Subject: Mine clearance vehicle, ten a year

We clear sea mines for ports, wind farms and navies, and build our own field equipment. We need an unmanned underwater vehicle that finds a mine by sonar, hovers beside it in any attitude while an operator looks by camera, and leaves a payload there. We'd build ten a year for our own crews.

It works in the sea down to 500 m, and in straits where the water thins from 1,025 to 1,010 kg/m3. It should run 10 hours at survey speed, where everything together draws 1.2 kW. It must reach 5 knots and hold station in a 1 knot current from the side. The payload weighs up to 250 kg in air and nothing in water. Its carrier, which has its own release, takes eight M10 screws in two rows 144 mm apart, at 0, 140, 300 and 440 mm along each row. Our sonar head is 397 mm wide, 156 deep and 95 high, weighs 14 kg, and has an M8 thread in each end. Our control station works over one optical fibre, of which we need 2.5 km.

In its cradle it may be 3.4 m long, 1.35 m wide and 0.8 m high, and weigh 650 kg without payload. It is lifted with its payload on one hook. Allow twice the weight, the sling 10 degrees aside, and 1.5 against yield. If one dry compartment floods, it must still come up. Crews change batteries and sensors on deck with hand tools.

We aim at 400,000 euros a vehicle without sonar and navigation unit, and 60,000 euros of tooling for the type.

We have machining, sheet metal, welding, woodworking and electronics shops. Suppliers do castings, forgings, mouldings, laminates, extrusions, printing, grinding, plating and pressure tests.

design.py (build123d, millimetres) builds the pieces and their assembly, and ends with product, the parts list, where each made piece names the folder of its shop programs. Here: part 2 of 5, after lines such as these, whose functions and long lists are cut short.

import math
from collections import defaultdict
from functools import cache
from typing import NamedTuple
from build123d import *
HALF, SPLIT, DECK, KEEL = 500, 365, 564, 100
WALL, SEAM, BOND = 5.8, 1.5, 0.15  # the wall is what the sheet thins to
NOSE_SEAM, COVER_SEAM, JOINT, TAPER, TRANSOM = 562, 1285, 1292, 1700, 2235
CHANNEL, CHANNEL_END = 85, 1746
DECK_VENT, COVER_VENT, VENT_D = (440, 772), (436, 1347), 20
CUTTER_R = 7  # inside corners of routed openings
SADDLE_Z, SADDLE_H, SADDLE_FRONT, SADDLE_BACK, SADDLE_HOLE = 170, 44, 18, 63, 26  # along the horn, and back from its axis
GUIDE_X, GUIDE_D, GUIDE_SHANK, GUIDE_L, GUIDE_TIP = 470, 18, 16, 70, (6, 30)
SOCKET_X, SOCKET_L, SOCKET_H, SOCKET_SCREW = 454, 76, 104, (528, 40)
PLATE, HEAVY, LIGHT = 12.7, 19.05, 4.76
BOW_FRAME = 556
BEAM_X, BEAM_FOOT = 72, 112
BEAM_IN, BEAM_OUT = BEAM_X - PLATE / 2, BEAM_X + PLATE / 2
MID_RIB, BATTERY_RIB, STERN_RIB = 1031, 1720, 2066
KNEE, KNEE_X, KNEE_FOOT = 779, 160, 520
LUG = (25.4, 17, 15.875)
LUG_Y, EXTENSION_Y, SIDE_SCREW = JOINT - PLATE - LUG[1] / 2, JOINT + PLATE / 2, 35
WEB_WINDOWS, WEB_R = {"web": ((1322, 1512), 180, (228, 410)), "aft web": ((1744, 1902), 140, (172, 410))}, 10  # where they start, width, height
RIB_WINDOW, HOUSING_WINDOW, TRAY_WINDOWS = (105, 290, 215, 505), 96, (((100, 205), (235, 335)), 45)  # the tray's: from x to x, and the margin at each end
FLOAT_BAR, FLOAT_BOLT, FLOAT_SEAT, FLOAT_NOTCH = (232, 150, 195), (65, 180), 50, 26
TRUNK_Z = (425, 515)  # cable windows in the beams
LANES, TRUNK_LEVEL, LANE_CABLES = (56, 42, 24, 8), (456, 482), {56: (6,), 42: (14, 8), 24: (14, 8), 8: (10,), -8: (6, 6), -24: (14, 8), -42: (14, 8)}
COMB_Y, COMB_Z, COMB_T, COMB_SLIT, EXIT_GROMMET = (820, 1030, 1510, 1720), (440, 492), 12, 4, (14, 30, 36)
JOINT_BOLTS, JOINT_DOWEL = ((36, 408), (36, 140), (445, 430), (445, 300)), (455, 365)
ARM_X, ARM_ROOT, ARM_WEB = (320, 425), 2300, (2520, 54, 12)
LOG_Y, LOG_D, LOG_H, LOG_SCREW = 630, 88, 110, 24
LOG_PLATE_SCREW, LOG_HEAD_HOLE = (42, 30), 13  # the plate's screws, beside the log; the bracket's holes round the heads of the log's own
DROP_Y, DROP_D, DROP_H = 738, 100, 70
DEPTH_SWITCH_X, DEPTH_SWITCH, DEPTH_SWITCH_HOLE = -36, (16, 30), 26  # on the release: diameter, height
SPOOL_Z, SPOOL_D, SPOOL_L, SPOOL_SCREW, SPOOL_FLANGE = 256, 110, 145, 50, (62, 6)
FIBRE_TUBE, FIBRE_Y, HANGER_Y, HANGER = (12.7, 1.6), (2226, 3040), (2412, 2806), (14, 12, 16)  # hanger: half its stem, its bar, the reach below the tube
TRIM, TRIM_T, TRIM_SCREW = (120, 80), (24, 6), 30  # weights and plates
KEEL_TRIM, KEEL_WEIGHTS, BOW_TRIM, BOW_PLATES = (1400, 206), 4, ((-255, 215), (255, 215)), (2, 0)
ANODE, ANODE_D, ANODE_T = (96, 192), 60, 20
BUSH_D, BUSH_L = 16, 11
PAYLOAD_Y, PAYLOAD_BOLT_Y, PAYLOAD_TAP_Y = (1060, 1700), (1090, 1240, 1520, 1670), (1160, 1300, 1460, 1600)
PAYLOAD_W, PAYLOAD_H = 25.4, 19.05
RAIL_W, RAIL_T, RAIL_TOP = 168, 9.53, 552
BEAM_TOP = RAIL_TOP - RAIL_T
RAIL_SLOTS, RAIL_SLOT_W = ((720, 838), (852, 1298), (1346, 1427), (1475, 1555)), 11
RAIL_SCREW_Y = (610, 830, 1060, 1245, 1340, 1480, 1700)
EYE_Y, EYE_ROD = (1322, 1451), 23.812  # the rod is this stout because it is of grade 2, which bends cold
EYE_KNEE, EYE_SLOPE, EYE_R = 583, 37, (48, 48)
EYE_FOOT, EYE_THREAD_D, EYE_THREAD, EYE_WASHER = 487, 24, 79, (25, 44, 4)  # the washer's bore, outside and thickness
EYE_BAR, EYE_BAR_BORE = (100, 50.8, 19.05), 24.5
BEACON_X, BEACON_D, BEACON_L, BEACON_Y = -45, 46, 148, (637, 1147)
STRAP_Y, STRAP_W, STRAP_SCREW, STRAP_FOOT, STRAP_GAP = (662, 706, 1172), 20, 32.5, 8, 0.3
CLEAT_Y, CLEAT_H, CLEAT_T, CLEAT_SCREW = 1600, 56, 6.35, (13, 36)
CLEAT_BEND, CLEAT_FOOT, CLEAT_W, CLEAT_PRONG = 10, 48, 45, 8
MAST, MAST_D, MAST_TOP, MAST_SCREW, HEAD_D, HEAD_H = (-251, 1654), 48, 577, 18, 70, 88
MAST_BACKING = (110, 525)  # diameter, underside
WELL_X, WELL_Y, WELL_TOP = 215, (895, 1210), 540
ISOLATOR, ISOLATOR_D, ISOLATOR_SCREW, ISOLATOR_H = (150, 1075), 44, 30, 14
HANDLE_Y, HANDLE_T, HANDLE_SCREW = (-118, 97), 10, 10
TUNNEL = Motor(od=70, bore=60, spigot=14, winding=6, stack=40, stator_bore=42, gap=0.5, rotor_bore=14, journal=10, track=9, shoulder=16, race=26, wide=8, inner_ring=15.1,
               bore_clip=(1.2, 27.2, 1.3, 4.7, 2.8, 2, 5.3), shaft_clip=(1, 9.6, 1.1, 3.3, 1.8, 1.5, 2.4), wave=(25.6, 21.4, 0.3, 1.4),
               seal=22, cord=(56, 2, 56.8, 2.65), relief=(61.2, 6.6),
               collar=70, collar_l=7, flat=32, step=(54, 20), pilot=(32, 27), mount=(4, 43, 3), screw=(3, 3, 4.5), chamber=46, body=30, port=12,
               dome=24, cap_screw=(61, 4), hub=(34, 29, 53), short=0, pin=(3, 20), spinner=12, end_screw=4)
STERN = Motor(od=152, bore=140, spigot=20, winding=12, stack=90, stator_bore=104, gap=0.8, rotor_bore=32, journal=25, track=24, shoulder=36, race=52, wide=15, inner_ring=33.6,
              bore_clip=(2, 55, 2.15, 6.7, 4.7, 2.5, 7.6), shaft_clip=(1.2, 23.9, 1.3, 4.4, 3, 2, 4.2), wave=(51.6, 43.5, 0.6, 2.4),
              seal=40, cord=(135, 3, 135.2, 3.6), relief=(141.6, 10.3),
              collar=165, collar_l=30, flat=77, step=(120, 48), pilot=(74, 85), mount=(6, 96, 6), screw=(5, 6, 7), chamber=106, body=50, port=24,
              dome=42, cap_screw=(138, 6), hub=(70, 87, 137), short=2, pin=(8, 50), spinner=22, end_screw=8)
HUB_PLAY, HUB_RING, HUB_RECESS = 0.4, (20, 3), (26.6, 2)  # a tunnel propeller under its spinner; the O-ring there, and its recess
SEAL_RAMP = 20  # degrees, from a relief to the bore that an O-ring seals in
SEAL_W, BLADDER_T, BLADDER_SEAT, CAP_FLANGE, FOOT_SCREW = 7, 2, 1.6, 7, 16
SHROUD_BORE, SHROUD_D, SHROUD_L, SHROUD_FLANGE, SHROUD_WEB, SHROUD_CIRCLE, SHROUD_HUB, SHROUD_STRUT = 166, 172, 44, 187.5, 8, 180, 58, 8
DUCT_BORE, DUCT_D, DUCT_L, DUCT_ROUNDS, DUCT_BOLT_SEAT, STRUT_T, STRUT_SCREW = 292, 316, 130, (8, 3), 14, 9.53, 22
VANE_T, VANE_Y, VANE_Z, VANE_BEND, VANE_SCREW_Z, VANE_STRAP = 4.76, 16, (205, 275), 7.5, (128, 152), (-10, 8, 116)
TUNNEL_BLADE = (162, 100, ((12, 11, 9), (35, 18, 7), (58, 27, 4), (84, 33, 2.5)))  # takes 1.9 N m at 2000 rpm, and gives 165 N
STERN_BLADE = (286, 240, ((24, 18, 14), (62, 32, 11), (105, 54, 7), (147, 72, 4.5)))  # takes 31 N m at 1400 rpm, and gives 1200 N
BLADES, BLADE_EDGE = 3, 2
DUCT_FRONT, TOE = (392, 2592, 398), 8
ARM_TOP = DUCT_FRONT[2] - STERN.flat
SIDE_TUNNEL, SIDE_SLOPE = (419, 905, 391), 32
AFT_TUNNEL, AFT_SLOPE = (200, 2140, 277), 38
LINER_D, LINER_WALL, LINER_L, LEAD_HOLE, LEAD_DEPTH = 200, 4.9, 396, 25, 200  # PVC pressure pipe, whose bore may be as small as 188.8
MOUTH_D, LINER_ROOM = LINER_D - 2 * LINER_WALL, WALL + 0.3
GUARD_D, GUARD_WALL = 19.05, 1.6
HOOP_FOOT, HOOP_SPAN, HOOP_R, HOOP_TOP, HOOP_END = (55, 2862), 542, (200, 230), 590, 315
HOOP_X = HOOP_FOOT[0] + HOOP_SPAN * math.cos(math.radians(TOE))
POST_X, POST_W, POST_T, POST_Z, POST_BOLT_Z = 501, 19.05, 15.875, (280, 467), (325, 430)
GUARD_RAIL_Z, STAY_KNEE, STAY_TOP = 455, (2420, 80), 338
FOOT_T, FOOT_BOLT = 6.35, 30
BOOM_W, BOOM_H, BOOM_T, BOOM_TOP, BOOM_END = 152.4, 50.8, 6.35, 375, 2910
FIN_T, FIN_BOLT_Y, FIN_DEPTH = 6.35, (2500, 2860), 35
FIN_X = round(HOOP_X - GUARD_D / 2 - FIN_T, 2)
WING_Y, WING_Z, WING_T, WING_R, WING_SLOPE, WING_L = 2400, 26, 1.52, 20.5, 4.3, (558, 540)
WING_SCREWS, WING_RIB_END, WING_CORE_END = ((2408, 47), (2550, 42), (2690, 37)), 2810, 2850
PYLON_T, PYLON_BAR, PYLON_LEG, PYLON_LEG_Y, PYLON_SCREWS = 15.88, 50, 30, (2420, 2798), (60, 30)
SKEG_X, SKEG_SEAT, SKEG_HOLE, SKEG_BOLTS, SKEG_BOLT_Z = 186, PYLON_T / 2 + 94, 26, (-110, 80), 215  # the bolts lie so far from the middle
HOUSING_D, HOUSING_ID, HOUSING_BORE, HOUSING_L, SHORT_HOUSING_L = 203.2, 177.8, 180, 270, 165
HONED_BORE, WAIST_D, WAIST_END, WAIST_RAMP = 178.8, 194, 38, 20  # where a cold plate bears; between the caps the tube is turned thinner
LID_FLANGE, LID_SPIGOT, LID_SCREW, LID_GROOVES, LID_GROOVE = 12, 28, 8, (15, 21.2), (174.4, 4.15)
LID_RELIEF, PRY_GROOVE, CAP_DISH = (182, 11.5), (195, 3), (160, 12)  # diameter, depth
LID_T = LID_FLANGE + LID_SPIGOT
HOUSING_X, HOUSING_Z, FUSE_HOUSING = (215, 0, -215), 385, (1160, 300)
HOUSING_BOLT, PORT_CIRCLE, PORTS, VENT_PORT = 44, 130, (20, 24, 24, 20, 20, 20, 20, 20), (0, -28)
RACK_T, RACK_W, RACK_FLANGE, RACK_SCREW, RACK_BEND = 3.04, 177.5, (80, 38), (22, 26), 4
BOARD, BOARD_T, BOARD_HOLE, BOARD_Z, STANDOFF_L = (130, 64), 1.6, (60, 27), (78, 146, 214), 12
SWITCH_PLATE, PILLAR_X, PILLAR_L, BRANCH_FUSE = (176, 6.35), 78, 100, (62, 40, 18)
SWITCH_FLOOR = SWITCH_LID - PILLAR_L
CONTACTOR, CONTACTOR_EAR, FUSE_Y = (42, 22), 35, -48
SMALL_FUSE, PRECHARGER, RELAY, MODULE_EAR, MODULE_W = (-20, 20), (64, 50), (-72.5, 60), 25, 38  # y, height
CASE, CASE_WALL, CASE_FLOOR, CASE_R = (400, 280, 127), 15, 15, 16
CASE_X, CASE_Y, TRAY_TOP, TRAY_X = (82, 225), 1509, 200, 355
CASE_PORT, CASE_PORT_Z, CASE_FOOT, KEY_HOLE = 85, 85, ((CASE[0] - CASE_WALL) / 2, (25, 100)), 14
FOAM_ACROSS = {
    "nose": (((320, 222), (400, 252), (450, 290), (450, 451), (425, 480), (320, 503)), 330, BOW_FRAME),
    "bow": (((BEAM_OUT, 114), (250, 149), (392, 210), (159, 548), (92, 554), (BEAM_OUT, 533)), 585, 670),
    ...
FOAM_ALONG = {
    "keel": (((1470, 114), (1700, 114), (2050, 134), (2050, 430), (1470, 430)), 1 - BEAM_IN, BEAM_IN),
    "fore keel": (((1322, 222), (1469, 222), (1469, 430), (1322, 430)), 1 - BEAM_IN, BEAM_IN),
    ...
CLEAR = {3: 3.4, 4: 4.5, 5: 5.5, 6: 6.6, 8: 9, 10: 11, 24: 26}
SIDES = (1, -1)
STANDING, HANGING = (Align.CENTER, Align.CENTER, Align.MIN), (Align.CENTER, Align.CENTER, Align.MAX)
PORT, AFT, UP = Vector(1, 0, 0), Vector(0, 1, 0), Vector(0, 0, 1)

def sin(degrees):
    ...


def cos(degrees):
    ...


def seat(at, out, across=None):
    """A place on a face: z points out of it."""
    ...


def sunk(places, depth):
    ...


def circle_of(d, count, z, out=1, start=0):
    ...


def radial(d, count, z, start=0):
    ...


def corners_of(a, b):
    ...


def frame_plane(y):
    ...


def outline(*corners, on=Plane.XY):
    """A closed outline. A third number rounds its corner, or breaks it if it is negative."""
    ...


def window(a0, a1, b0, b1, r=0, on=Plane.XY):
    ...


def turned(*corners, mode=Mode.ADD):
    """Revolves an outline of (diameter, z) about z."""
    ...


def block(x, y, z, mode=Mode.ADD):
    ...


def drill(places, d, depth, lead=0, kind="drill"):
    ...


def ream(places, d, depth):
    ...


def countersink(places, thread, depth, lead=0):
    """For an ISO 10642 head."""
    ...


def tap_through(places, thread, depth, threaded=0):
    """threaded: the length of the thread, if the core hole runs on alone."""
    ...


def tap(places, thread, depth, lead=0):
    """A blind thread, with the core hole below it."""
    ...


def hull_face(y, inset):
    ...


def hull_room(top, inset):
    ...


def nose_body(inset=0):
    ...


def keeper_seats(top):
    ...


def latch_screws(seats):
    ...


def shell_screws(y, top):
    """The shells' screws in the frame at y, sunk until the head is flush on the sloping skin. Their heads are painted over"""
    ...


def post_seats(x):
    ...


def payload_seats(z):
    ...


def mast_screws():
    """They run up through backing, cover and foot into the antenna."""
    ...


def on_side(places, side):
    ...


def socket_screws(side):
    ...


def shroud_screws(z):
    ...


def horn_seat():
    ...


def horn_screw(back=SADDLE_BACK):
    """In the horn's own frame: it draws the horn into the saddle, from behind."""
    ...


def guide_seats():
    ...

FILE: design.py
@cache
def make_guide_pin():
    """Two of them find the nose, and carry it while it is unlatched."""
    (tip, taper), tight, free = GUIDE_TIP, GUIDE_SHANK + 0.04, GUIDE_D - 0.1
    with BuildPart() as pin:
        turned((0, -HEAVY), (tight, -HEAVY, -0.8), (tight, 0), (free, 0), (free, GUIDE_L), (tip, GUIDE_L + taper, 2), (0, GUIDE_L + taper))
    return pin.part


@cache
def make_guide_socket():
    """The other side's is this one turned over. Its screws' heads lie beside the seam."""
    with BuildPart() as socket:
        block((SOCKET_X, HALF), (BOW_FRAME - SOCKET_L, BOW_FRAME), (SPLIT - SOCKET_H / 2, SPLIT + SOCKET_H / 2))
        add(Pos(-BOND, 0, 0) * nose_body(WALL), mode=Mode.INTERSECT)
        with Locations(guide_seats()[0]):
            Cylinder(GUIDE_D / 2 + 0.25, SOCKET_L, align=STANDING, mode=Mode.SUBTRACT)
            Cone(GUIDE_D / 2 + 3.25, GUIDE_D / 2 + 0.25, 5, align=STANDING, mode=Mode.SUBTRACT)
        drill(socket_screws(1), 5, WALL + 9)
    return socket.part


# ================================================================ Deck fittings
def rail_screws(z):
    return [Pos(side * BEAM_X, y, z) for side in SIDES for y in RAIL_SCREW_Y]


def strap_screws(z):
    return [Pos(BEACON_X + side * STRAP_SCREW, y, z) for y in STRAP_Y for side in SIDES]


def cleat_screws(z):
    return [Pos(side * CLEAT_SCREW[0], CLEAT_Y + CLEAT_SCREW[1], z) for side in SIDES]


@cache
def make_deck_rail():
    with BuildPart() as rail:
        with BuildSketch(Plane.XY.offset(BEAM_TOP)):
            add(window(-RAIL_W / 2, RAIL_W / 2, NOSE_SEAM + SEAM, CHANNEL_END - 1, CUTTER_R))
            for start, end in RAIL_SLOTS:
                with Locations((0, (start + end) / 2)):
                    SlotOverall(end - start, RAIL_SLOT_W, rotation=90, mode=Mode.SUBTRACT)
        extrude(amount=RAIL_T)
        countersink(rail_screws(RAIL_TOP), 8, RAIL_T)
        drill([Pos(0, y, RAIL_TOP) for y in EYE_Y], CLEAR[EYE_THREAD_D], RAIL_T)
        tap_through(strap_screws(RAIL_TOP), 4, RAIL_T)
        tap_through(cleat_screws(RAIL_TOP), 6, RAIL_T)
    return rail.part


@cache
def make_lifting_hoop():
    """Titanium rod, arched nearly over the centre of mass. Each leg has a thread M24 x 1.5, and is clamped to the rail between two nuts.
    Tighten the lock nuts to 180 N m on anti-seize paste, so that the rail ties the feet; then proof-load it to twice the working load."""
    (fore, aft), (knee, crown) = EYE_Y, EYE_R
    apex = ((fore + aft) / 2, EYE_KNEE + (aft - fore) / 2 / math.tan(math.radians(EYE_SLOPE)))
    with BuildPart() as hoop:
        with BuildLine(Plane.YZ) as path:
            FilletPolyline((fore, EYE_FOOT), (fore, EYE_KNEE), apex, (aft, EYE_KNEE), (aft, EYE_FOOT), radius=(knee, crown, knee))
        with BuildSketch(Plane((0, fore, EYE_FOOT))):
            Circle(EYE_ROD / 2)
        sweep(path=path.line)
        with Locations(*[(0, y, EYE_FOOT) for y in EYE_Y]):
            Cylinder(EYE_THREAD_D / 2, EYE_THREAD, align=STANDING)
    return hoop.part


@cache
def make_lifting_bar():
    """It spreads a leg's pull across the slotted rail, to the screws in the beams."""
    with BuildPart() as bar:
        Box(*EYE_BAR, align=HANGING)
        drill([HERE], EYE_BAR_BORE, EYE_BAR[2])
    return bar.part


@cache
def make_beacon_strap():
    """Its feet stand clear of the rail, so that the screws draw it down on the beacon."""
    r, reach = BEACON_D / 2, STRAP_SCREW + 5.5
    with BuildPart() as strap:
        with BuildSketch(Plane.XZ):
            add(window(-reach, reach, STRAP_GAP, STRAP_FOOT))
            add(window(-r - 5, r + 5, STRAP_GAP, r))
            with Locations((0, r)):
                Circle(r + 5)
                Circle(r, mode=Mode.SUBTRACT)
            add(window(-r, r, -r, r), mode=Mode.SUBTRACT)
        extrude(amount=STRAP_W / 2, both=True)
        drill([Pos(side * STRAP_SCREW, 0, STRAP_FOOT) for side in SIDES], CLEAR[4], STRAP_FOOT)
    return strap.part


def cleat_outline(on=Plane.XY):
    """Three prongs, above the bend."""
    w, p, root = CLEAT_W / 2, CLEAT_PRONG, 27
    fork = [(w, CLEAT_T + CLEAT_BEND), (w, CLEAT_H - 10, 3), (w - p, CLEAT_H - 10, 3), (w - p, root, 5), (p / 2, root, 5), (p / 2, CLEAT_H, 3)]
    return outline(*fork, *[(-x, *rest) for x, *rest in fork[::-1]], on=on)


@cache
def make_cleat():
    outer = CLEAT_T + CLEAT_BEND
    with BuildPart() as cleat:
        extrude(outline((0, 0, outer), (CLEAT_FOOT, 0), (CLEAT_FOOT, CLEAT_T), (CLEAT_T, CLEAT_T, CLEAT_BEND), (CLEAT_T, outer + 1), (0, outer + 1), on=Plane.YZ), CLEAT_W / 2, both=True)
        extrude(cleat_outline(Plane.XZ), CLEAT_T, dir=AFT)
        drill([Pos(0, -CLEAT_Y, 0) * at for at in cleat_screws(CLEAT_T)], CLEAR[6], CLEAT_T)
    return cleat.part


@cache
def make_mast_foot():
    with BuildPart() as foot:
        with Locations((*MAST, MAST_TOP)):
            Cylinder(MAST_D / 2, 50, align=HANGING)
        add(hull_room(True, 0), mode=Mode.SUBTRACT)
        drill([Pos(*MAST, MAST_TOP)], LEAD_HOLE, 50)
        drill(mast_screws(), CLEAR[4], 60)
    return foot.part


@cache
def make_mast_backing():
    d, under = MAST_BACKING
    with BuildPart() as backing:
        with Locations((*MAST, under)):
            Cylinder(d / 2, 50, align=STANDING)
        add(hull_room(True, WALL), mode=Mode.INTERSECT)
        drill([Pos(*MAST, MAST_TOP)], LEAD_HOLE, 60)
        drill(mast_screws(), CLEAR[4], 60)
    return backing.part


@cache
def make_isolator_handle():
    fore, aft = HANDLE_Y
    with BuildPart() as handle:
        extrude(outline((7, fore, 6), (15, -20, 40), (15, 20, 40), (9, aft, 7), (-9, aft, 7), (-15, 20, 40), (-15, -20, 40), (-7, fore, 6)), HANDLE_T, dir=UP)
        drill(circle_of(2 * HANDLE_SCREW, 2, HANDLE_T, start=90), 6.6, HANDLE_T)
    return handle.part


# ================================================================ Frame: laser-cut plates, TIG welded. All
def frame_blank(y, thickness, inset=WALL):
    """The hull's inner section, from y aft."""
    extrude(Pos(0, -thickness, 0) * hull_face(y + thickness, inset), thickness, dir=AFT)


def frame_cut(*sketches):
    for sketch in sketches:
        extrude(sketch, TRANSOM + 1, dir=AFT, mode=Mode.SUBTRACT)


def rail_notch():
    return window(-CHANNEL, CHANNEL, BEAM_TOP, DECK + 9, on=Plane.XZ)


def both_sides(*corners):
    return [outline(*[(side * x, *rest) for x, *rest in corners], on=Plane.XZ) for side in SIDES]


def housing_seat(x):
    return seat((x, BOW_FRAME, HOUSING_Z), -AFT, PORT)


def fuse_housing_seat():
    return seat((-BEAM_IN, *FUSE_HOUSING), PORT, AFT)


def housing_bolts(depth=0):
    return [seat((x, y, -depth), -UP) for x, y in corners_of(HOUSING_BOLT, HOUSING_BOLT)]


def bow_trim_seats():
    """Behind the latched nose: thin plates set the pitch, and are moved across to set the roll."""
    return [seat((x, BOW_FRAME, z), -AFT, PORT) for x, z in BOW_TRIM]


def keel_trim_seat():
    """Under the centre of buoyancy, and open from below: weights come off here for lighter water, and the pitch stays."""
    return seat((0, *KEEL_TRIM), -UP, AFT)


def trim_screws(seats, z=0):
    return [at * Pos(side * TRIM_SCREW, 0, z) for at in seats for side in SIDES]


@cache
def make_bow_frame():
    with BuildPart() as frame:
        frame_blank(BOW_FRAME, HEAVY, LINER_ROOM)
        frame_cut(rail_notch(), window(-62, 62, 490, DECK, 12, Plane.XZ))
        frame_cut(window(-50, 50, 135, 300, 20, Plane.XZ), *both_sides((95, 140, 15), (195, 160, 15), (195, 275, 15), (95, 275, 15)))
        drill([housing_seat(x) * at for x in HOUSING_X for at in housing_bolts(HEAVY)], CLEAR[8], HEAVY)
        drill([housing_seat(x) for x in HOUSING_X], HOUSING_WINDOW, HEAVY)
        tap_through(trim_screws(bow_trim_seats()), 8, HEAVY)
        ream(guide_seats(), GUIDE_SHANK, HEAVY)
        tap(sunk(latch_screws(keeper_seats(True) + keeper_seats(False)), WALL), 4, 10)
    return frame.part


def joint_bolts(y, out):
    return [seat((side * x, y, z), AFT * out) for x, z in JOINT_BOLTS for side in SIDES]


def joint_dowels(y):
    return [seat((side * JOINT_DOWEL[0], y, JOINT_DOWEL[1]), AFT) for side in SIDES]


@cache
def make_joint_frame(extension=False):
    """The body's and the battery extension's are bolted face to face. Cover and aft pan are screwed to the extension's rim."""
    with BuildPart() as frame:
        frame_blank(JOINT, PLATE)
        frame_cut(rail_notch(), window(-52, 52, TRUNK_Z[0] + 12, DECK, 12, Plane.XZ), window(-45, 45, 175, 375, 20, Plane.XZ))
        frame_cut(*both_sides((105, 215, 25), (330, 215, 40), (412, 265, 30), (412, 468, 30), (300, 505, 40), (105, 518, 25)))
        drill(joint_bolts(JOINT + PLATE, 1), CLEAR[10], PLATE)
        ream(joint_dowels(JOINT + PLATE), 10, PLATE)
        if extension:
            tap(sunk(shell_screws(EXTENSION_Y, True) + shell_screws(EXTENSION_Y, False), WALL), 6, 16, 2)
    return frame.part


@cache
def make_shell_lug():
    with BuildPart() as lug:
        Box(*LUG, align=HANGING)
        tap_through([HERE], 6, LUG[2])
    return lug.part


def beam_plane():
    return Plane.YZ.offset(BEAM_IN)


def beam_holes(start, end):
    tap([at for at in on_side(rail_screws(BEAM_TOP), 1) if start < at.position.Y < end], 8, 18)
    tap([at for at in on_side(payload_seats(BEAM_FOOT), 1) if start < at.position.Y < end], 8, 17)


@cache
def make_fore_beam(side):
    """The fuse housing passes through the port one and is bolted to the other."""
    start, end, arch = BOW_FRAME + HEAVY, JOINT - PLATE, MOUTH_D / 2
    with BuildPart() as beam:
        with BuildSketch(beam_plane()):
            add(window(start, end, BEAM_FOOT, BEAM_TOP))
            add(window(SIDE_TUNNEL[1] - arch, SIDE_TUNNEL[1] + arch, 0, 290, 80), mode=Mode.SUBTRACT)
            add(window(605, 780, 240, 395, 25), mode=Mode.SUBTRACT)
            for y in ((635, 790), (850, 990), (1085, 1235)):
                add(window(*y, *TRUNK_Z, 25), mode=Mode.SUBTRACT)
            if side > 0:
                with Locations(FUSE_HOUSING):
                    Circle(HOUSING_D / 2 + 1, mode=Mode.SUBTRACT)
        extrude(amount=PLATE, dir=PORT)
        if side < 0:
            drill([Pos(2 * BEAM_X, 0, 0) * fuse_housing_seat() * at for at in housing_bolts(PLATE)], CLEAR[8], PLATE)
        beam_holes(start, end)
    return beam.part


@cache
def make_aft_beam():
    start, end = JOINT + PLATE, TRANSOM - PLATE
    with BuildPart() as beam:
        extrude(outline((start, BEAM_FOOT), (TAPER, BEAM_FOOT), (end, 157), (end, BEAM_TOP), (start, BEAM_TOP), on=beam_plane()), PLATE, dir=PORT)
        for y in ((1365, 1460), (1560, 1680), (1860, 2000)):
            extrude(window(*y, TRUNK_Z[0] + 12, TRUNK_Z[1], 25, beam_plane()), PLATE, dir=PORT, mode=Mode.SUBTRACT)
        for starts, wide, z in WEB_WINDOWS.values():
            for y in starts:
                extrude(window(y, y + wide, *z, WEB_R, beam_plane()), PLATE, dir=PORT, mode=Mode.SUBTRACT)
        beam_holes(start, end)
    return beam.part


@cache
def make_rib(y):
    """The port half of a frame; the same piece turned round is the other half."""
    with BuildPart() as rib:
        frame_blank(y - PLATE / 2, PLATE)
        frame_cut(window(-HALF, BEAM_OUT, 0, DECK, on=Plane.XZ))
        if y == KNEE:
            frame_cut(rail_notch(), window(KNEE_X, HALF, 0, DECK, on=Plane.XZ), window(0, HALF, 0, KNEE_FOOT, on=Plane.XZ))
        if y == MID_RIB:
            frame_cut(window(0, WELL_X + 1, WELL_TOP - LIGHT, DECK + 9, on=Plane.XZ), window(*RIB_WINDOW, WEB_R, Plane.XZ))
        if y == BATTERY_RIB:
            frame_cut(rail_notch(), window(*RIB_WINDOW, WEB_R, Plane.XZ), window(320, 455, 275, 460, 25, Plane.XZ))
        if y == STERN_RIB:
            frame_cut(window(0, AFT_TUNNEL[0] + LINER_D / 2 + 2, 0, 358, 70, Plane.XZ), window(POST_X - BUSH_L, HALF, 0, DECK, on=Plane.XZ))
            frame_cut(window(115, 265, 400, 490, 25, Plane.XZ), window(335, 440, 360, 460, 25, Plane.XZ))
            tap(on_side(post_seats(POST_X - BUSH_L), 1), 8, 17)
        tap(on_side(sunk(shell_screws(y, True) + shell_screws(y, False), WALL), 1), 6, 16, 2)
    return rib.part


def spool_screws(y):
    return [seat((x, y, SPOOL_Z + z), AFT) for x, z in corners_of(SPOOL_SCREW, SPOOL_SCREW)]


def lead_exits(y):
    return [seat((side * LANES[1], y, TRUNK_LEVEL[0]), AFT) for side in SIDES]


def anode_seats(y):
    return [seat((side * ANODE[0], y, ANODE[1]), AFT) for side in SIDES]


def mouth_opening(side):
    """The oval that an aft tunnel's slanted pipe passes through: its ellipse, in arcs, drawn out by the plate's thickness."""
    (x, y, z), r, slope = AFT_TUNNEL, LINER_D / 2 + 0.2, math.tan(math.radians(AFT_SLOPE))
    with BuildSketch(Plane.XZ) as sketch:
        with BuildLine():
            for way, face in ((1, TRANSOM), (-1, TRANSOM - PLATE)):
                on_rim = lambda turn: (side * x + way * r * cos(turn), z + (face - y) * slope + way * r * sin(turn) / cos(AFT_SLOPE))
                for turn in range(0, 180, 30):
                    ThreePointArc(on_rim(turn), on_rim(turn + 15), on_rim(turn + 30))
                Line(on_rim(180), Vector(on_rim(180)) - Vector(0, way * PLATE * slope))
        make_face()
    return sketch.sketch


@cache
def make_transom():
    with BuildPart() as transom:
        frame_blank(TRANSOM - PLATE, PLATE, WALL + 0.1)
        drill(lead_exits(TRANSOM), EXIT_GROMMET[1], PLATE)
        drill([seat((0, TRANSOM, TRUNK_LEVEL[1]), AFT)], VENT_D, PLATE)
        for side in SIDES:
            frame_cut(mouth_opening(side))
            frame_cut(window(side * (ARM_X[0] - 0.2), side * (ARM_X[1] + 0.2), ARM_TOP - HEAVY, ARM_TOP + 0.3, on=Plane.XZ))
        drill([seat((0, TRANSOM, SPOOL_Z), AFT)], SPOOL_D + 2, PLATE)
        tap_through(spool_screws(TRANSOM), 6, PLATE)
        tap_through(anode_seats(TRANSOM), 8, PLATE)
    return transom.part


def stern_seat(side):
    """A stern motor's own frame: toed in aft, with its flat foot down."""
    way = Vector(-side * sin(TOE), cos(TOE), 0)
    return seat(Vector(side * DUCT_FRONT[0], *DUCT_FRONT[1:]) - way * STERN.step[1], way, UP.cross(way))


def motor_feet(z, depth=0):
    return [seat((side * FOOT_SCREW, -STERN.flat - depth, z), (0, -1, 0)) for side in SIDES]


def arm_bolts(side):
    return [stern_seat(side) * at for z in (STERN.collar_l / 2, STERN.port_z) for at in motor_feet(z, HEAVY)]


@cache
def make_motor_arm():
    """The other side's is this one turned over."""
    edge = lambda x, z: tuple((stern_seat(1) * Pos(x, 0, z)).position)[:2]
    (inner, outer), root = ARM_X, STERN_RIB + PLATE / 2
    with BuildPart() as arm:
        extrude(outline((inner, root), (outer, root), (outer, TRANSOM + 8, 8), (*edge(-38, STERN.back), 30), (*edge(-38, STERN.collar_l + 6), 15),
                        (*edge(38, STERN.collar_l + 6), 15), (inner, ARM_ROOT, 60), on=Plane.XY.offset(ARM_TOP)), HEAVY, dir=-UP)
        drill(arm_bolts(1), CLEAR[10], HEAVY)
    return arm.part


@cache
def make_arm_web():
    """Under the arm: it lifts the thruster's first mode to about 40 Hz, over the shaft's 23 turns a second. Three blades meet it at 800 rpm: the drives skip 720 to 880."""
    (end, root, tip), top = ARM_WEB, ARM_TOP - HEAVY
    with BuildPart() as web:
        extrude(outline((TRANSOM, top), (TRANSOM, top - root), (end, top - tip, 8), (end, top), on=Plane.YZ), PLATE / 2, both=True)
    return web.part


def foot_bolts(z, out=1):
    return [seat((side * HOOP_FOOT[0], HOOP_FOOT[1] + k * FOOT_BOLT, z), UP * out) for side in SIDES for k in SIDES]


@cache
def make_tail_boom():
    with BuildPart() as boom:
        block((-BOOM_W / 2, BOOM_W / 2), (TRANSOM, BOOM_END), (BOOM_TOP - BOOM_H, BOOM_TOP))
        block((BOOM_T - BOOM_W / 2, BOOM_W / 2 - BOOM_T), (TRANSOM, BOOM_END), (BOOM_TOP - BOOM_H, BOOM_TOP - BOOM_T), Mode.SUBTRACT)
        drill(foot_bolts(BOOM_TOP), CLEAR[6], BOOM_T)
    return boom.part


def hanger_screws():
    return [seat((FIBRE_TUBE[0] / 2 + 10, y, SPOOL_Z), PORT) for y in HANGER_Y]


@cache
def make_fibre_hanger():
    (stem, bar, below), top = HANGER, BOOM_TOP - BOOM_H
    half = [(BOOM_W / 2, top), (BOOM_W / 2, top - bar, 5), (stem, top - bar, 12), (stem, SPOOL_Z - below, 6)]
    with BuildPart() as hanger:
        extrude(outline(*half, *[(-x, *rest) for x, *rest in half[::-1]], on=Plane.XZ), PLATE / 2, both=True)
        drill([seat((0, PLATE / 2, SPOOL_Z), AFT)], 13, PLATE)
        tap_through([seat((stem, 0, SPOOL_Z), PORT)], 6, stem - 5)
    return hanger.part


def skeg_bolts(x, side=1):
    """The starboard skeg is the port one turned round, so that its bolts miss the other's."""
    return [seat((x, sum(HANGER_Y) / 2 + side * y, SKEG_BOLT_Z), PORT) for y in SKEG_BOLTS]


def wing_top(y):
    high = wing_line(WING_R + WING_T)[3]
    return high.Y - (y - high.X) * math.tan(math.radians(WING_SLOPE))


def pylon_screws():
    return [seat((0, y, WING_Z), -UP) for y in PYLON_LEG_Y]


@cache
def make_tail_pylon():
    """Welded under the hangers, it carries the skegs, and takes the tail plane's load to the boom: at 1650 N the boom sees 55 MPa, the guards' stays 56 and their posts 60."""
    top, (fore, aft), half = SPOOL_Z - HANGER[2], PYLON_LEG_Y, PYLON_LEG / 2
    foot, under = lambda y: (y, wing_top(y)), top - PYLON_BAR
    with BuildPart() as pylon:
        extrude(outline(foot(fore - half), foot(fore + half), (fore + half, under, 30), (aft - half, under, 30), foot(aft - half), foot(aft + half), (aft + half, top), (fore - half, top),
                        on=Plane.YZ), PYLON_T / 2, both=True)
        tap_through([at for side in SIDES for at in skeg_bolts(PYLON_T / 2, side)], 8, PYLON_T)
        tap([seat((0, y, round(wing_top(y), 1)), -UP) for y in PYLON_LEG_Y], 6, 20, 1)
    return pylon.part


@cache
def make_fibre_tube():
    """It takes the fibre from the spool to behind the propellers and the tail plane, and slides aft for a new spool."""
    (d, wall), (start, end) = FIBRE_TUBE, FIBRE_Y
    with BuildPart() as tube:
        turned((d - 2 * wall, 0), (d, 0), (d, end - start), (d - 2 * wall, end - start))
    return tube.part

def case_seat(x):
    """A battery case on the port side: on edge, lid outboard, connectors up."""
    return seat((x, CASE_Y, TRAY_TOP + CASE[1] / 2), PORT, AFT)


def case_feet(depth=0):
    return [seat((side * CASE_FOOT[0], -CASE[1] / 2 - depth, z), (0, -1, 0)) for side in SIDES for z in CASE_FOOT[1]]


TRAY_Y = (JOINT + PLATE, BATTERY_RIB - PLATE / 2)


@cache
def make_battery_tray():
    """The other side's is this one turned over."""
    with BuildPart() as tray:
        extrude(window(BEAM_OUT, TRAY_X, *TRAY_Y, on=Plane.XY.offset(TRAY_TOP)), LIGHT, dir=-UP)
        spans, margin = TRAY_WINDOWS
        for x in spans:
            extrude(window(*x, TRAY_Y[0] + margin, TRAY_Y[1] - margin, 20, Plane.XY.offset(TRAY_TOP)), LIGHT, dir=-UP, mode=Mode.SUBTRACT)
        drill([case_seat(x) * at for x in CASE_X for at in case_feet(LIGHT)], CLEAR[6], LIGHT)
    return tray.part


@cache
def make_cable_comb():
    """Rubber, bonded between the beams. The leads are pressed in from above."""
    with BuildPart() as comb:
        with BuildSketch(Plane.XZ):
            add(window(-BEAM_IN, BEAM_IN, *COMB_Z))
            for x, sizes in LANE_CABLES.items():
                add(window(x - COMB_SLIT / 2, x + COMB_SLIT / 2, TRUNK_LEVEL[0], COMB_Z[1]), mode=Mode.SUBTRACT)
                for z, d in zip(TRUNK_LEVEL, sizes):
                    with Locations((x, z)):
                        Circle(d / 2, mode=Mode.SUBTRACT)
        extrude(amount=COMB_T / 2, both=True)
    return comb.part


def log_screws(y, z):
    return [Pos(a, y + b, z) for a, b in corners_of(LOG_SCREW, LOG_SCREW)]


def log_plate_screws(z, y=LOG_Y):
    return [seat((a, y + b, z), -UP) for a, b in corners_of(*LOG_PLATE_SCREW)]


@cache
def make_log_bracket():
    """The log and the drop weight's release hang from it."""
    top = KEEL + LOG_H + LIGHT
    with BuildPart() as bracket:
        block((-BEAM_IN, BEAM_IN), (LOG_Y - 40, DROP_Y + 40), (top - LIGHT, top))
        for y, d in ((LOG_Y, LOG_HEAD_HOLE), (DROP_Y, CLEAR[6])):
            drill([Pos(0, y, top)], 30, LIGHT)
            drill(log_screws(y, top), d, LIGHT)
        tap_through(log_plate_screws(top - LIGHT), 5, LIGHT)
        drill([Pos(DEPTH_SWITCH_X, DROP_Y, top)], DEPTH_SWITCH_HOLE, LIGHT)
    return bracket.part


@cache
def make_log_plate():
    """It carries the log, and is screwed to the bracket from below: floats lie over the bracket."""
    (a, b), edge = LOG_PLATE_SCREW, 8
    with BuildPart() as plate:
        extrude(window(-a - edge, a + edge, -b - edge, b + edge, edge), LIGHT, dir=UP)
        drill([Pos(0, 0, LIGHT)], 30, LIGHT)
        drill(log_screws(0, LIGHT), CLEAR[6], LIGHT)
        drill(log_plate_screws(0, 0), CLEAR[5], LIGHT)
    return plate.part


@cache
def make_trim_bracket():
    y, z = KEEL_TRIM
    with BuildPart() as bracket:
        block((-BEAM_IN, BEAM_IN), (y - 45, y + 45), (z, z + PLATE))
        tap_through(trim_screws([keel_trim_seat()]), 8, PLATE)
    return bracket.part


def float_bolts(x):
    middle = sum(FOAM_ACROSS["waist"][1:]) / 2
    return [seat((x, middle + k * FLOAT_BOLT[0], FLOAT_BOLT[1]), PORT) for k in SIDES]


@cache
def make_float_bar():
    """The waist floats are bolted to these, and come off to open the way to the switchgear."""
    x, *z = FLOAT_BAR
    with BuildPart() as bar:
        block((x - PLATE, x), (MID_RIB + PLATE / 2, JOINT - PLATE), z)
        tap_through(float_bolts(x), 8, PLATE)
    return bar.part


def isolator_screws(z):
    return [Pos(*ISOLATOR, 0) * at for at in circle_of(2 * ISOLATOR_SCREW, 4, z, start=45)]


@cache
def make_well_floor():
    """The floor of the recess in the port deck."""
    with BuildPart() as floor:
        extrude(outline((BEAM_OUT, WELL_Y[0]), (WELL_X, WELL_Y[0], 100), (WELL_X, WELL_Y[1], 100), (BEAM_OUT, WELL_Y[1]), on=Plane.XY.offset(WELL_TOP)), LIGHT, dir=-UP)
        drill([Pos(*ISOLATOR, WELL_TOP)], ISOLATOR_D + 1, LIGHT)
        tap_through(isolator_screws(WELL_TOP), 4, LIGHT)
    return floor.part


@cache
def make_payload_rail():
    foot = BEAM_FOOT - BUSH_L - PAYLOAD_H
    with BuildPart() as rail:
        block((BEAM_X - PAYLOAD_W / 2, BEAM_X + PAYLOAD_W / 2), PAYLOAD_Y, (foot, foot + PAYLOAD_H))
        countersink(on_side(payload_seats(foot), 1), 8, PAYLOAD_H)
        tap_through([seat((BEAM_X, y, foot), -UP) for y in PAYLOAD_TAP_Y], 10, PAYLOAD_H)
    return rail.part


@cache
def make_spacer_bush():
    with BuildPart() as bush:
        turned((CLEAR[8], 0), (BUSH_D, 0, -0.5), (BUSH_D, BUSH_L, -0.5), (CLEAR[8], BUSH_L))
    return bush.part


@cache
def make_foam(name):
    with BuildPart() as foam:
        if name in FOAM_ACROSS:
            corners, start, end = FOAM_ACROSS[name]
            extrude(outline(*corners, on=frame_plane(start)), end - start, dir=AFT)
        else:
            corners, start, end = FOAM_ALONG[name]
            extrude(outline(*corners, on=Plane.YZ.offset(start)), end - start, dir=PORT)
        if name == "waist":
            for at in float_bolts(FLOAT_BAR[0] + FLOAT_SEAT):
                with BuildSketch(Plane(at.position, x_dir=UP, z_dir=PORT)):
                    SlotCenterPoint((-FLOAT_NOTCH, 0), (0, 0), FLOAT_NOTCH)
                extrude(amount=HALF, mode=Mode.SUBTRACT)
            drill(float_bolts(FLOAT_BAR[0] + FLOAT_SEAT), CLEAR[8], FLOAT_SEAT)
        if name == "forehead":  # a key reaches the horn's screw
            drill([horn_seat() * horn_screw(SADDLE_BACK + 80)], SADDLE_HOLE, 80)
        if name == "skeg":
            drill(skeg_bolts(SKEG_SEAT), SKEG_HOLE, 0, SKEG_X - SKEG_SEAT, "counterbore")
            drill(skeg_bolts(SKEG_SEAT), CLEAR[8], SKEG_SEAT - PYLON_T / 2)
        if name == "starboard":  # a key reaches the switchgear's bolts
            drill([fuse_housing_seat() * at for at in housing_bolts(-corners[0][0] - BEAM_IN)], 16, -corners[0][0] - BEAM_OUT)
    return foam.part


# ================================================================ Thrusters
def sleeve_screws(m, d, front):
    return radial(d, m.screw[1], -m.screw[2] if front else m.screw[2] - m.length, 30)


def cap_screws(m, z):
    return circle_of(*m.cap_screw, z, -1, 180 / m.cap_screw[1])


def mount_screws(m, z):
    return circle_of(*m.mount[1:], z, start=30 if m is STERN else 60)


def ring_z(m):
    """The middle of the O-ring's groove, from the sleeve's end."""
    return m.spigot - 2.5 - m.cord[3] / 2


def relieved(relief, bore, ramp=SEAL_RAMP):
    """A mouth that is bored wider as far as its screw holes: diameter and depth of each corner."""
    d, deep = relief
    return [(d, deep), (bore, round(deep + (d - bore) / 2 / math.tan(math.radians(ramp)), 1))]


def spigot_step(relief, spigot):
    """The step that fills such a mouth under the screws."""
    d, deep = relief
    return [(d - 0.2, 0), (d - 0.2, deep - 0.3, -0.2), (spigot, deep - 0.3)]


@cache
def make_motor_sleeve(m):
    bore, rim = m.bore + 0.04, m.bore - 3
    mouth = [(m.relief[0], 0, -0.5), *relieved(m.relief, bore)]
    with BuildPart() as sleeve:
        turned((m.od, 0, -0.3), (m.od, -m.length, -0.3), *[(d, z - m.length, *edge) for d, z, *edge in mouth], (bore, m.spigot + 1 - m.length),
               (rim, m.spigot + 1 - m.length), (rim, m.stack_z), (bore, m.stack_z), *[(d, -z, *edge) for d, z, *edge in mouth[::-1]])
        countersink(sleeve_screws(m, m.od, True) + sleeve_screws(m, m.od, False), m.screw[0], (m.od - m.bore) / 2 + 1)
    return sleeve.part


@cache
def make_motor_cone(m):
    """It carries the pair of bearings that takes the thrust, and the shaft seal."""
    spigot, (_, _, groove, groove_w), (_, clip_groove, clip_w, *_) = m.bore - 0.04, m.cord, m.bore_clip
    ring, shoulder, nose = -ring_z(m), m.bearing_z + 2 * m.wide, m.pilot[1]
    clip, way = m.clip_z, m.seal - 2
    with BuildPart() as cone:
        turned((m.race, -m.spigot, -0.5), (spigot, -m.spigot, -1), (spigot, ring - groove_w / 2), (groove, ring - groove_w / 2), (groove, ring + groove_w / 2),
               (spigot, ring + groove_w / 2), *[(d, -z, *edge) for d, z, *edge in spigot_step(m.relief, spigot)[::-1]],
               (m.collar, 0, -0.3), (m.collar, m.collar_l), (m.step[0], m.step[1]), (m.pilot[0] - 0.04, m.step[1]),
               (m.pilot[0] - 0.04, nose, -0.8), (m.seal, nose, -0.5), (m.seal, nose - SEAL_W), (way, nose - SEAL_W), (way, shoulder), (m.race, shoulder),
               (m.race, clip + clip_w), (clip_groove, clip + clip_w), (clip_groove, clip), (m.race, clip))
        tap(sleeve_screws(m, m.relief[0] - 0.2, True), m.screw[0], 2.4 * m.screw[0])
        tap(mount_screws(m, m.step[1]), m.mount[0], 2.4 * m.mount[0])
        if m is STERN:
            block((-m.od, m.od), (-m.od, -m.flat), (0, m.step[1]), Mode.SUBTRACT)
            tap(motor_feet(m.collar_l / 2), 10, 17)
    return cone.part


@cache
def make_motor_support(m):
    """The tail bearing slides into it; behind lies the oil chamber, with a port for the lead and one for filling."""
    spigot, (_, _, groove, groove_w) = m.bore - 0.04, m.cord
    front, ring, floor, floating = m.spigot - m.length, ring_z(m) - m.length, -m.length - 2, m.race + 0.03
    with BuildPart() as support:
        turned((floating, front, -0.5), (spigot, front, -1), (spigot, ring + groove_w / 2), (groove, ring + groove_w / 2), (groove, ring - groove_w / 2),
               (spigot, ring - groove_w / 2), *[(d, z - m.length, *edge) for d, z, *edge in spigot_step(m.relief, spigot)[::-1]],
               (m.collar, -m.length, -0.3), (m.collar, m.back, -0.3), (m.chamber + 8.4, m.back),
               (m.chamber + 8.4, m.back + BLADDER_SEAT), (m.chamber, m.back + BLADDER_SEAT, -0.5), (m.chamber, floor), (m.seal - 2, floor),
               (m.seal - 2, m.spring_z), (floating, m.spring_z))
        for turn in (0, 180, 270) if m is STERN else (0, 180):
            with Locations(Rot(0, 0, turn)):
                block((m.flat, m.od), (-m.od, m.od), (m.back, -m.length), Mode.SUBTRACT)
        tap_through(radial(2 * m.flat, 2, m.port_z), m.port, m.flat - m.chamber / 2 + 2)
        drill([Pos(0, (m.race + m.chamber) / 4 + 0.5, front)], 16 if m is STERN else 8, m.spigot + 3)  # the stator's leads and the oil pass here
        tap(sleeve_screws(m, m.relief[0] - 0.2, False), m.screw[0], 2.4 * m.screw[0])
        tap(cap_screws(m, m.back), m.screw[0], 2.4 * m.screw[0])
        if m is STERN:
            tap(motor_feet(m.port_z), 10, 16.5)
    return support.part


@cache
def make_motor_cap(m):
    """Open to the sea. The motor is filled until its bladder is stretched, which keeps the oil a little over the pressure outside."""
    dome, tip, neck = m.cap_screw[0] - 2 * m.screw[0] - 2, m.back - m.dome, m.back - CAP_FLANGE
    with BuildPart() as cap:
        turned((m.chamber, m.back, -0.5), (m.od, m.back, -0.3), (m.od, neck, -1), (dome, neck), (dome, tip, m.dome - CAP_FLANGE - 4), (4, tip), (4, tip + 4),
               (m.chamber / 2, tip + 4), (m.chamber, tip + 0.55 * m.dome))
        drill(cap_screws(m, neck), CLEAR[m.screw[0]], CAP_FLANGE)
    return cap.part


@cache
def make_bladder(m):
    rim, mouth, tip = m.back + BLADDER_SEAT, m.chamber - 2, m.back - m.dome / 2
    with BuildPart() as bladder:
        turned((m.chamber + 7, rim), (m.chamber + 7, rim - BLADDER_T), (mouth, rim - BLADDER_T, 0.8), (mouth - 8, tip, 5), (0, tip), (0, tip + 1.2),
               (mouth - 10, tip + 1.2, 3.8), (mouth - 2, rim, 2))
    return bladder.part


@cache
def make_motor_shaft(m):
    """The seal's track is hard chromed, and smaller than the journal: bearings and circlip pass it free."""
    (_, groove, groove_w, *_), clip, end = m.shaft_clip, m.bearing_z + 2 * m.wide, m.hub[2] - m.short
    seat_d, stop, collar, tail = m.rotor_bore - 0.04, m.stack_z + m.stack, m.shoulder, m.tail_bearing_z
    with BuildPart() as shaft:
        turned((0, tail), (m.journal, tail, -0.5), (m.journal, tail + m.wide), (seat_d, tail + m.wide, -0.5), (seat_d, stop), (collar, stop, -0.3),
               (collar, m.bearing_z - 6, -0.3), (seat_d, m.bearing_z - 6), (seat_d, m.bearing_z, -0.3), (m.journal, m.bearing_z), (m.journal, clip), (groove, clip),
               (groove, clip + groove_w), (m.journal, clip + groove_w), (m.journal, clip + groove_w + 3), (m.track, clip + groove_w + 5), (m.track, m.pilot[1]),
               (m.track - 0.06, m.pilot[1] + 1), (m.track - 0.06, end, -0.8), (0, end))
        ream(radial(m.track, 1, m.pin_z), m.pin[0], m.track)
        tap([Pos(0, 0, end)], m.end_screw, 2 * m.end_screw + 2)
    return shaft.part


def blade(m, hand, depth=0):
    """One blade, along +y. With depth: the wedge under its middle surface, for the wax die."""
    _, pitch, rows = STERN_BLADE if m is STERN else TUNNEL_BLADE
    sections, middle = [], (m.hub[1] + m.hub[2]) / 2
    for r, half, thick in rows:
        slope = hand * pitch / (2 * math.pi * max(r, 0.6 * m.hub[0]))
        at = lambda x, rise: Vector(x, r, middle - x * slope + rise)
        if depth:
            a, b = at(-1.15 * half, 0), at(1.15 * half, 0)
            sections.append(Wire.make_polygon([a, b, Vector(b.X, r, middle - depth), Vector(a.X, r, middle - depth)]))
        else:
            faces = [Edge.make_three_point_arc(at(-k * half, k * BLADE_EDGE / 2), at(0, k * thick / 2), at(k * half, k * BLADE_EDGE / 2)) for k in SIDES]
            sections.append(Wire(faces + [Edge.make_line(at(k * half, BLADE_EDGE / 2), at(k * half, -BLADE_EDGE / 2)) for k in SIDES]))
    return Solid.make_loft(sections)


@cache
def make_propeller(m, hand=1):
    """The nylon one isn't clamped: its spinner seats on the shaft's end, and an O-ring holds it on its pin with about 200 N."""
    d, start, end = m.hub
    top = end - HUB_PLAY * (m is TUNNEL)
    with BuildPart() as propeller:
        with PolarLocations(0, BLADES):
            add(blade(m, hand))
        Cylinder((STERN_BLADE if m is STERN else TUNNEL_BLADE)[0] / 2, 3 * end, mode=Mode.INTERSECT)
        turned((0, start), (d, start), (d, top), (0, top))
        drill([Pos(0, 0, end)], m.track + (0 if m is STERN else 0.2), end - start, kind="ream")
        block((-m.pin[1] / 2 - 1, m.pin[1] / 2 + 1), (-m.pin[0] / 2 - 0.15, m.pin[0] / 2 + 0.15), (start, m.pin_z + m.pin[0] / 2), Mode.SUBTRACT)
        if m is TUNNEL:
            drill([Pos(0, 0, top)], *HUB_RECESS)
    return propeller.part


@cache
def make_spinner(m):
    (d, _, start), tip = m.hub, m.hub[2] + m.spinner
    with BuildPart() as spinner:
        turned((0, start), (d, start, -0.3), (d, start + 0.4 * m.spinner, m.spinner / 3), (0.45 * d, tip), (0, tip))
        countersink([Pos(0, 0, tip)], m.end_screw, m.spinner)
    return spinner.part


def shroud_window():
    """The openings between the struts."""
    with BuildSketch() as sketch:
        Circle(SHROUD_BORE / 2 - 0.5)
        Circle(SHROUD_HUB / 2, mode=Mode.SUBTRACT)
        with PolarLocations(SHROUD_BORE / 2, BLADES):
            Rectangle(SHROUD_BORE, SHROUD_STRUT, mode=Mode.SUBTRACT)
        fillet(sketch.vertices(), CUTTER_R)
    return sketch.sketch


@cache
def make_shroud():
    ledge = TUNNEL.step[1]
    web, lip = ledge + SHROUD_WEB, ledge + SHROUD_L
    with BuildPart() as shroud:
        turned((TUNNEL.pilot[0] + 0.04, ledge, -0.5), (SHROUD_FLANGE, ledge, -0.5), (SHROUD_FLANGE, web, -0.5), (SHROUD_D, web), (SHROUD_D, lip, -0.8),
               (SHROUD_BORE, lip, -0.8), (SHROUD_BORE, web), (TUNNEL.pilot[0] + 0.04, web))
        extrude(Pos(0, 0, ledge) * shroud_window(), SHROUD_WEB, dir=UP, mode=Mode.SUBTRACT)
        countersink(mount_screws(TUNNEL, web), TUNNEL.mount[0], SHROUD_WEB)
        drill(shroud_screws(web), CLEAR[4], SHROUD_WEB)
    return shroud.part


def vane_screws(d):
    return [at for z in VANE_SCREW_Z for at in radial(d, 2, z)]


def strut_screws(d):
    return radial(d, BLADES, STERN.step[1] + STRUT_SCREW)


@cache
def make_duct():
    front, back, (large, small) = STERN.step[1], STERN.step[1] + DUCT_L, DUCT_ROUNDS
    with BuildPart() as duct:
        turned((DUCT_BORE, front, large), (DUCT_D, front, small), (DUCT_D, back, large), (DUCT_BORE, back, small))
        countersink(strut_screws(DUCT_D), 5, 13)
        drill(vane_screws(DUCT_D), 5, 9)
    return duct.part


def hub_flank():
    """Diameter and z, from the motor's shoulder to its nose."""
    (hub, front), (pilot, nose) = STERN.step, STERN.pilot
    return (hub, front), (hub, front + DUCT_BOLT_SEAT), (pilot + 5, nose - 1)


@cache
def make_duct_hub():
    front, bore, flank = STERN.step[1], STERN.pilot[0] + 0.06, hub_flank()
    with BuildPart() as hub:
        turned((bore, front, -0.5), *flank, (bore, flank[-1][1]))
        drill(mount_screws(STERN, front + DUCT_BOLT_SEAT), 11.5, 0, 30)
        drill(mount_screws(STERN, front + DUCT_BOLT_SEAT), CLEAR[6], DUCT_BOLT_SEAT)
    return hub.part


@cache
def make_duct_strut():
    (foot, knee, top), tip = (Vector(d / 2, z) for d, z in hub_flank()), DUCT_BORE / 2 - 0.1
    low, high, level = (foot + knee) / 2, (knee + top) / 2, foot.Y + STRUT_SCREW
    with BuildPart() as strut:
        corners = [(low.X, low.Y), (tip, level - 12), (tip, level + 8), (knee.X, level + 8, 10), (high.X, high.Y), (knee.X, knee.Y)]
        extrude(outline(*corners, on=Plane.XZ), STRUT_T / 2, both=True)
        tap(strut_screws(2 * tip)[:1], 5, 15)
    return strut.part


@cache
def make_vane():
    """A fixed vane across the jet, with its two ends folded down as straps."""
    inner, outer, (front, back) = DUCT_D / 2, DUCT_D / 2 + VANE_T, VANE_Z
    top, (low, high, start) = VANE_Y + VANE_T, VANE_STRAP
    with BuildPart() as vane:
        extrude(outline((outer, low), (outer, top, VANE_BEND + VANE_T), (-outer, top, VANE_BEND + VANE_T), (-outer, low), (-inner, low), (-inner, VANE_Y, VANE_BEND),
                        (inner, VANE_Y, VANE_BEND), (inner, low), on=Plane.XY.offset(front)), back - front, dir=UP)
        for side in SIDES:
            extrude(outline((low, start, 6), (high, start, 6), (high, front), (low, front), on=Plane.YZ.offset(side * inner)), VANE_T, dir=PORT * side)
        drill(vane_screws(2 * outer), CLEAR[4], VANE_T)
    return vane.part


# ================================================================ Guards and tail plane
def hoop_seat(side):
    """A hoop stands square to its motor's axis."""
    return Pos(side * HOOP_FOOT[0], HOOP_FOOT[1], 0) * Rot(0, 0, TOE if side > 0 else 180 - TOE)


def guard_section(solid=False):
    with BuildSketch() as sketch:
        Circle(GUARD_D / 2)
        if not solid:
            Circle(GUARD_D / 2 - GUARD_WALL, mode=Mode.SUBTRACT)
    return sketch.sketch


@cache
def make_guard_hoop():
    with BuildPart() as hoop:
        with BuildLine(Plane.XZ) as path:
            FilletPolyline((0, BOOM_TOP + FOOT_T), (0, HOOP_TOP), (HOOP_SPAN, HOOP_TOP), (HOOP_SPAN, HOOP_END), radius=HOOP_R)
        sweep(Pos(0, 0, BOOM_TOP + FOOT_T) * guard_section(), path.line)
    return hoop.part


def guard_tube_ends(which, side):
    """Both ends of a straight tube: the point on its axis, and the outward normal of the cut."""
    post, behind, r = side * (POST_X + POST_W / 2), STERN_RIB + POST_T / 2, HOOP_R[1]
    square = Vector(-side * sin(TOE), cos(TOE), 0)
    on_hoop = lambda along, z: (hoop_seat(side) * Pos(along, 0, z)).position - AFT * GUARD_D / 2 / cos(TOE)
    low, knee, top = Vector(post, behind, POST_Z[0] + 16), Vector(side * HOOP_X, *STAY_KNEE), on_hoop(HOOP_SPAN, STAY_TOP)
    mitre = (knee - low).normalized() + (top - knee).normalized()
    bend = on_hoop(HOOP_SPAN - r + math.sqrt(r**2 - (GUARD_RAIL_Z - HOOP_TOP + r) ** 2), GUARD_RAIL_Z)
    return {"rail": ((Vector(post, behind, GUARD_RAIL_Z), -AFT), (bend, square)), "fore": ((low, -AFT), (knee, mitre)), "fin": ((knee, -mitre), (top, square))}[which]


def guard_tube_seat(which, side):
    (start, _), (end, _) = guard_tube_ends(which, side)
    way = (end - start).normalized()
    return seat(start, way, AFT.cross(way))


def fin_bolts(x, side):
    (knee, _), (top, _) = guard_tube_ends("fin", side)
    return [seat((side * x, y, knee.Z + (top.Z - knee.Z) * (y - knee.Y) / (top.Y - knee.Y)), PORT * side) for y in FIN_BOLT_Y]


@cache
def make_guard_tube(which, side=1):
    """The rail is tube, and floods through a vent. The stays carry the tail plane and its bolts: they are solid rod"""
    inside, ends = guard_tube_seat(which, side).inverse(), guard_tube_ends(which, side)
    with BuildPart() as tube:
        extrude(Pos(0, 0, -50) * guard_section(which != "rail"), (ends[1][0] - ends[0][0]).length + 100, dir=UP)
        for at, out in ends:
            split(bisect_by=Plane(inside * seat(at, out)), keep=Keep.BOTTOM)
        if which == "rail":
            drill(radial(GUARD_D, 1, 30), 3, GUARD_D / 2)
        if which == "fin":
            drill([inside * at for at in fin_bolts(HOOP_X + GUARD_D / 2, side)], CLEAR[6], GUARD_D)
    return tube.part


@cache
def make_guard_post():
    with BuildPart() as post:
        block((POST_X, POST_X + POST_W), (STERN_RIB - POST_T / 2, STERN_RIB + POST_T / 2), POST_Z)
        drill(on_side(post_seats(POST_X + POST_W), 1), CLEAR[8], POST_W)
    return post.part


@cache
def make_guard_foot():
    with BuildPart() as foot:
        x, y = HOOP_FOOT
        extrude(window(x - 18, x + 18, y - FOOT_BOLT - 12, y + FOOT_BOLT + 12, 8, Plane.XY.offset(BOOM_TOP)), FOOT_T, dir=UP)
        drill(on_side(foot_bolts(BOOM_TOP + FOOT_T), 1), CLEAR[6], FOOT_T)
    return foot.part


def wing_screws(x, side):
    return [seat((side * x, y, z), PORT * side) for y, z in WING_SCREWS]


@cache
def make_fin():
    with BuildPart() as fin:
        extrude(outline((2374, 20, 10), (2374, 66, 10), (2432, 68, 7), (2438, 103, 8), (2938, 358, 12), (2978, 335, 30), (3045, 40, 40), (2985, -8, 40), (2790, -2, 10),
                        (2770, -FIN_DEPTH, 10), (2580, -FIN_DEPTH, 60), on=Plane.YZ.offset(FIN_X)), FIN_T, dir=PORT)
        drill(fin_bolts(FIN_X + FIN_T, 1) + wing_screws(FIN_X + FIN_T, 1), CLEAR[6], FIN_T)
    return fin.part


def wing_line(r):
    """The tail plane's section, r from the middle of its nose: trailing edge below, three points of the nose, trailing edge above."""
    centre, slope = Vector(WING_Y, WING_Z + WING_T + WING_R), Vector(cos(WING_SLOPE), -sin(WING_SLOPE))
    low, high = centre + Vector(0, -r), centre + Vector(sin(WING_SLOPE), cos(WING_SLOPE)) * r
    return low + Vector(WING_L[0], 0), low, centre + Vector(-r, 0), high, high + slope * WING_L[1]


def wing_section(r):
    a, b, c, d, e = wing_line(r)
    return [Edge.make_line(a, b), Edge.make_three_point_arc(b, c, d), Edge.make_line(d, e)]


@cache
def make_wing_skin():
    inner, outer = wing_line(WING_R), wing_line(WING_R + WING_T)
    section = Face(Wire(wing_section(WING_R) + wing_section(WING_R + WING_T) + [Edge.make_line(inner[k], outer[k]) for k in (0, -1)]))
    with BuildPart() as skin:
        extrude(Plane.YZ * section, FIN_X, dir=PORT, both=True)
        drill(pylon_screws(), CLEAR[6], 2 * (WING_R + WING_T))
    return skin.part


@cache
def make_wing_rib(middle=False):
    """One closes each end; the middle one lies under the pylon."""
    line = wing_line(WING_R - 0.1)
    with BuildPart() as rib:
        extrude(Plane.YZ.offset(PLATE / 2 if middle else FIN_X) * Face(Wire(wing_section(WING_R - 0.1) + [Edge.make_line(line[0], line[-1])])), PLATE, dir=-PORT)
        split(bisect_by=frame_plane(WING_CORE_END if middle else WING_RIB_END), keep=Keep.TOP)
        if middle:
            drill(pylon_screws(), CLEAR[6], 2 * (WING_R + WING_T))
        else:
            tap_through(wing_screws(FIN_X, 1), 6, PLATE)
    return rib.part


def wing_core_corners():
    _, low, nose, high, _ = wing_line(WING_R - 0.1)
    aft = WING_CORE_END
    return [(aft, low.Y), (low.X, low.Y), (nose.X + 2, nose.Y - 7), (nose.X + 2, nose.Y + 7), (high.X, high.Y), (aft, high.Y - (aft - high.X) * math.tan(math.radians(WING_SLOPE)))]


@cache
def make_wing_core():
    """One lies on each side of the middle rib."""
    with BuildPart() as core:
        extrude(outline(*wing_core_corners(), on=Plane.YZ), math.floor(FIN_X - 1.5 * PLATE - 1) / 2, dir=PORT, both=True)
    return core.part


# ================================================================ Pressure housings, all
def lid_screws(d, z):
    """They stand on the diagonals, where a key passes the next housing: a tube comes off its blind cap, which stays on the frame."""
    return radial(d, 4, z, 45)


def ports(z, out=1):
    return circle_of(PORT_CIRCLE, len(PORTS), z, out, 180 / len(PORTS))


def pillar_seats(z, out):
    return [seat((side * PILLAR_X, 0, z), UP * out, AFT) for side in SIDES]


def rack_screws(z, out):
    return [seat((side * RACK_SCREW[0], RACK_SCREW[1], z), UP * out) for side in SIDES]


def contactor_screws(z):
    ears = [(side * CONTACTOR[0], CONTACTOR[1] + k * CONTACTOR_EAR) for side in SIDES for k in SIDES]
    feet = [(side * x, y) for x, y in ((CONTACTOR[0], FUSE_Y), (MODULE_EAR, SMALL_FUSE[0]), (MODULE_EAR, PRECHARGER[0]), (MODULE_EAR, RELAY[0])) for side in SIDES]
    return [Pos(x, y, z) for x, y in ears + feet]


@cache
def make_housing_tube(length):
    """The O-rings pass the screw holes free, in the wider mouth. At 50 bar the waist bears 64 MPa, and would buckle at 500."""
    bore, deep = HOUSING_BORE + 0.04, LID_SPIGOT + 1
    mouth = [(LID_RELIEF[0], 0, -1), *relieved(LID_RELIEF, bore), (bore, deep), (HONED_BORE if length == HOUSING_L else HOUSING_ID, deep + 2)]
    collar = [(HOUSING_D, 0, -0.5), *relieved((HOUSING_D, WAIST_END), WAIST_D, WAIST_RAMP)]
    far = lambda corners: [(d, length - z, *edge) for d, z, *edge in corners]
    with BuildPart() as tube:
        turned(*collar, *far(collar)[::-1], *far(mouth), *mouth[::-1])
        countersink(lid_screws(HOUSING_D, LID_SCREW) + lid_screws(HOUSING_D, length - LID_SCREW), 5, 13)
    return tube.part


@cache
def make_housing_cap(ported):
    """z runs from its outer face into the tube. Two O-rings seal it; two levers in the groove under its flange draw it."""
    spigot, (groove, wide), (neck, pry), (dish, deep) = HOUSING_BORE - 0.06, LID_GROOVE, PRY_GROOVE, CAP_DISH
    grooves = [corner for z in LID_GROOVES for corner in ((spigot, LID_FLANGE + z), (groove, LID_FLANGE + z), (groove, LID_FLANGE + z + wide), (spigot, LID_FLANGE + z + wide))]
    step = [(d, LID_FLANGE + z, *edge) for d, z, *edge in spigot_step(LID_RELIEF, spigot)]
    inner_face = [(0, LID_T)] if ported else [(dish, LID_T, -1), (dish, LID_T - deep, 3), (0, LID_T - deep)]
    with BuildPart() as cap:
        turned((0, 0), (HOUSING_D, 0, -1), (HOUSING_D, LID_FLANGE - pry, -0.5), (neck, LID_FLANGE - pry), (neck, LID_FLANGE, -0.5), *step, *grooves, (spigot, LID_T, -1), *inner_face)
        tap(lid_screws(step[0][0], LID_FLANGE + LID_SCREW), 5, 11)
        if ported:
            for at, thread in zip(ports(0, -1), PORTS):
                tap_through([at], thread, LID_T, 18)
            tap_through([seat((*VENT_PORT, 0), -UP)], 12, LID_T, 15)
            tap(rack_screws(LID_T, 1) + pillar_seats(LID_T, 1), 5, 11)
        else:
            tap(housing_bolts(), 8, 18)
    return cap.part


@cache
def make_switch_plate():
    """It hangs on the port cap by two pillars and is drawn out with it, wired; its rim rides in the tube."""
    d, thick = SWITCH_PLATE
    with BuildPart() as plate:
        with Locations((0, 0, SWITCH_FLOOR)):
            Cylinder(d / 2, thick, align=HANGING)
        countersink(pillar_seats(SWITCH_FLOOR - thick, -1), 5, thick)
        tap_through(contactor_screws(SWITCH_FLOOR), 5, thick)
    return plate.part


def board_seat(z):
    """Under the rack, parts outward."""
    return seat((0, RACK_T / 2 - STANDOFF_L, z), (0, -1, 0), PORT)
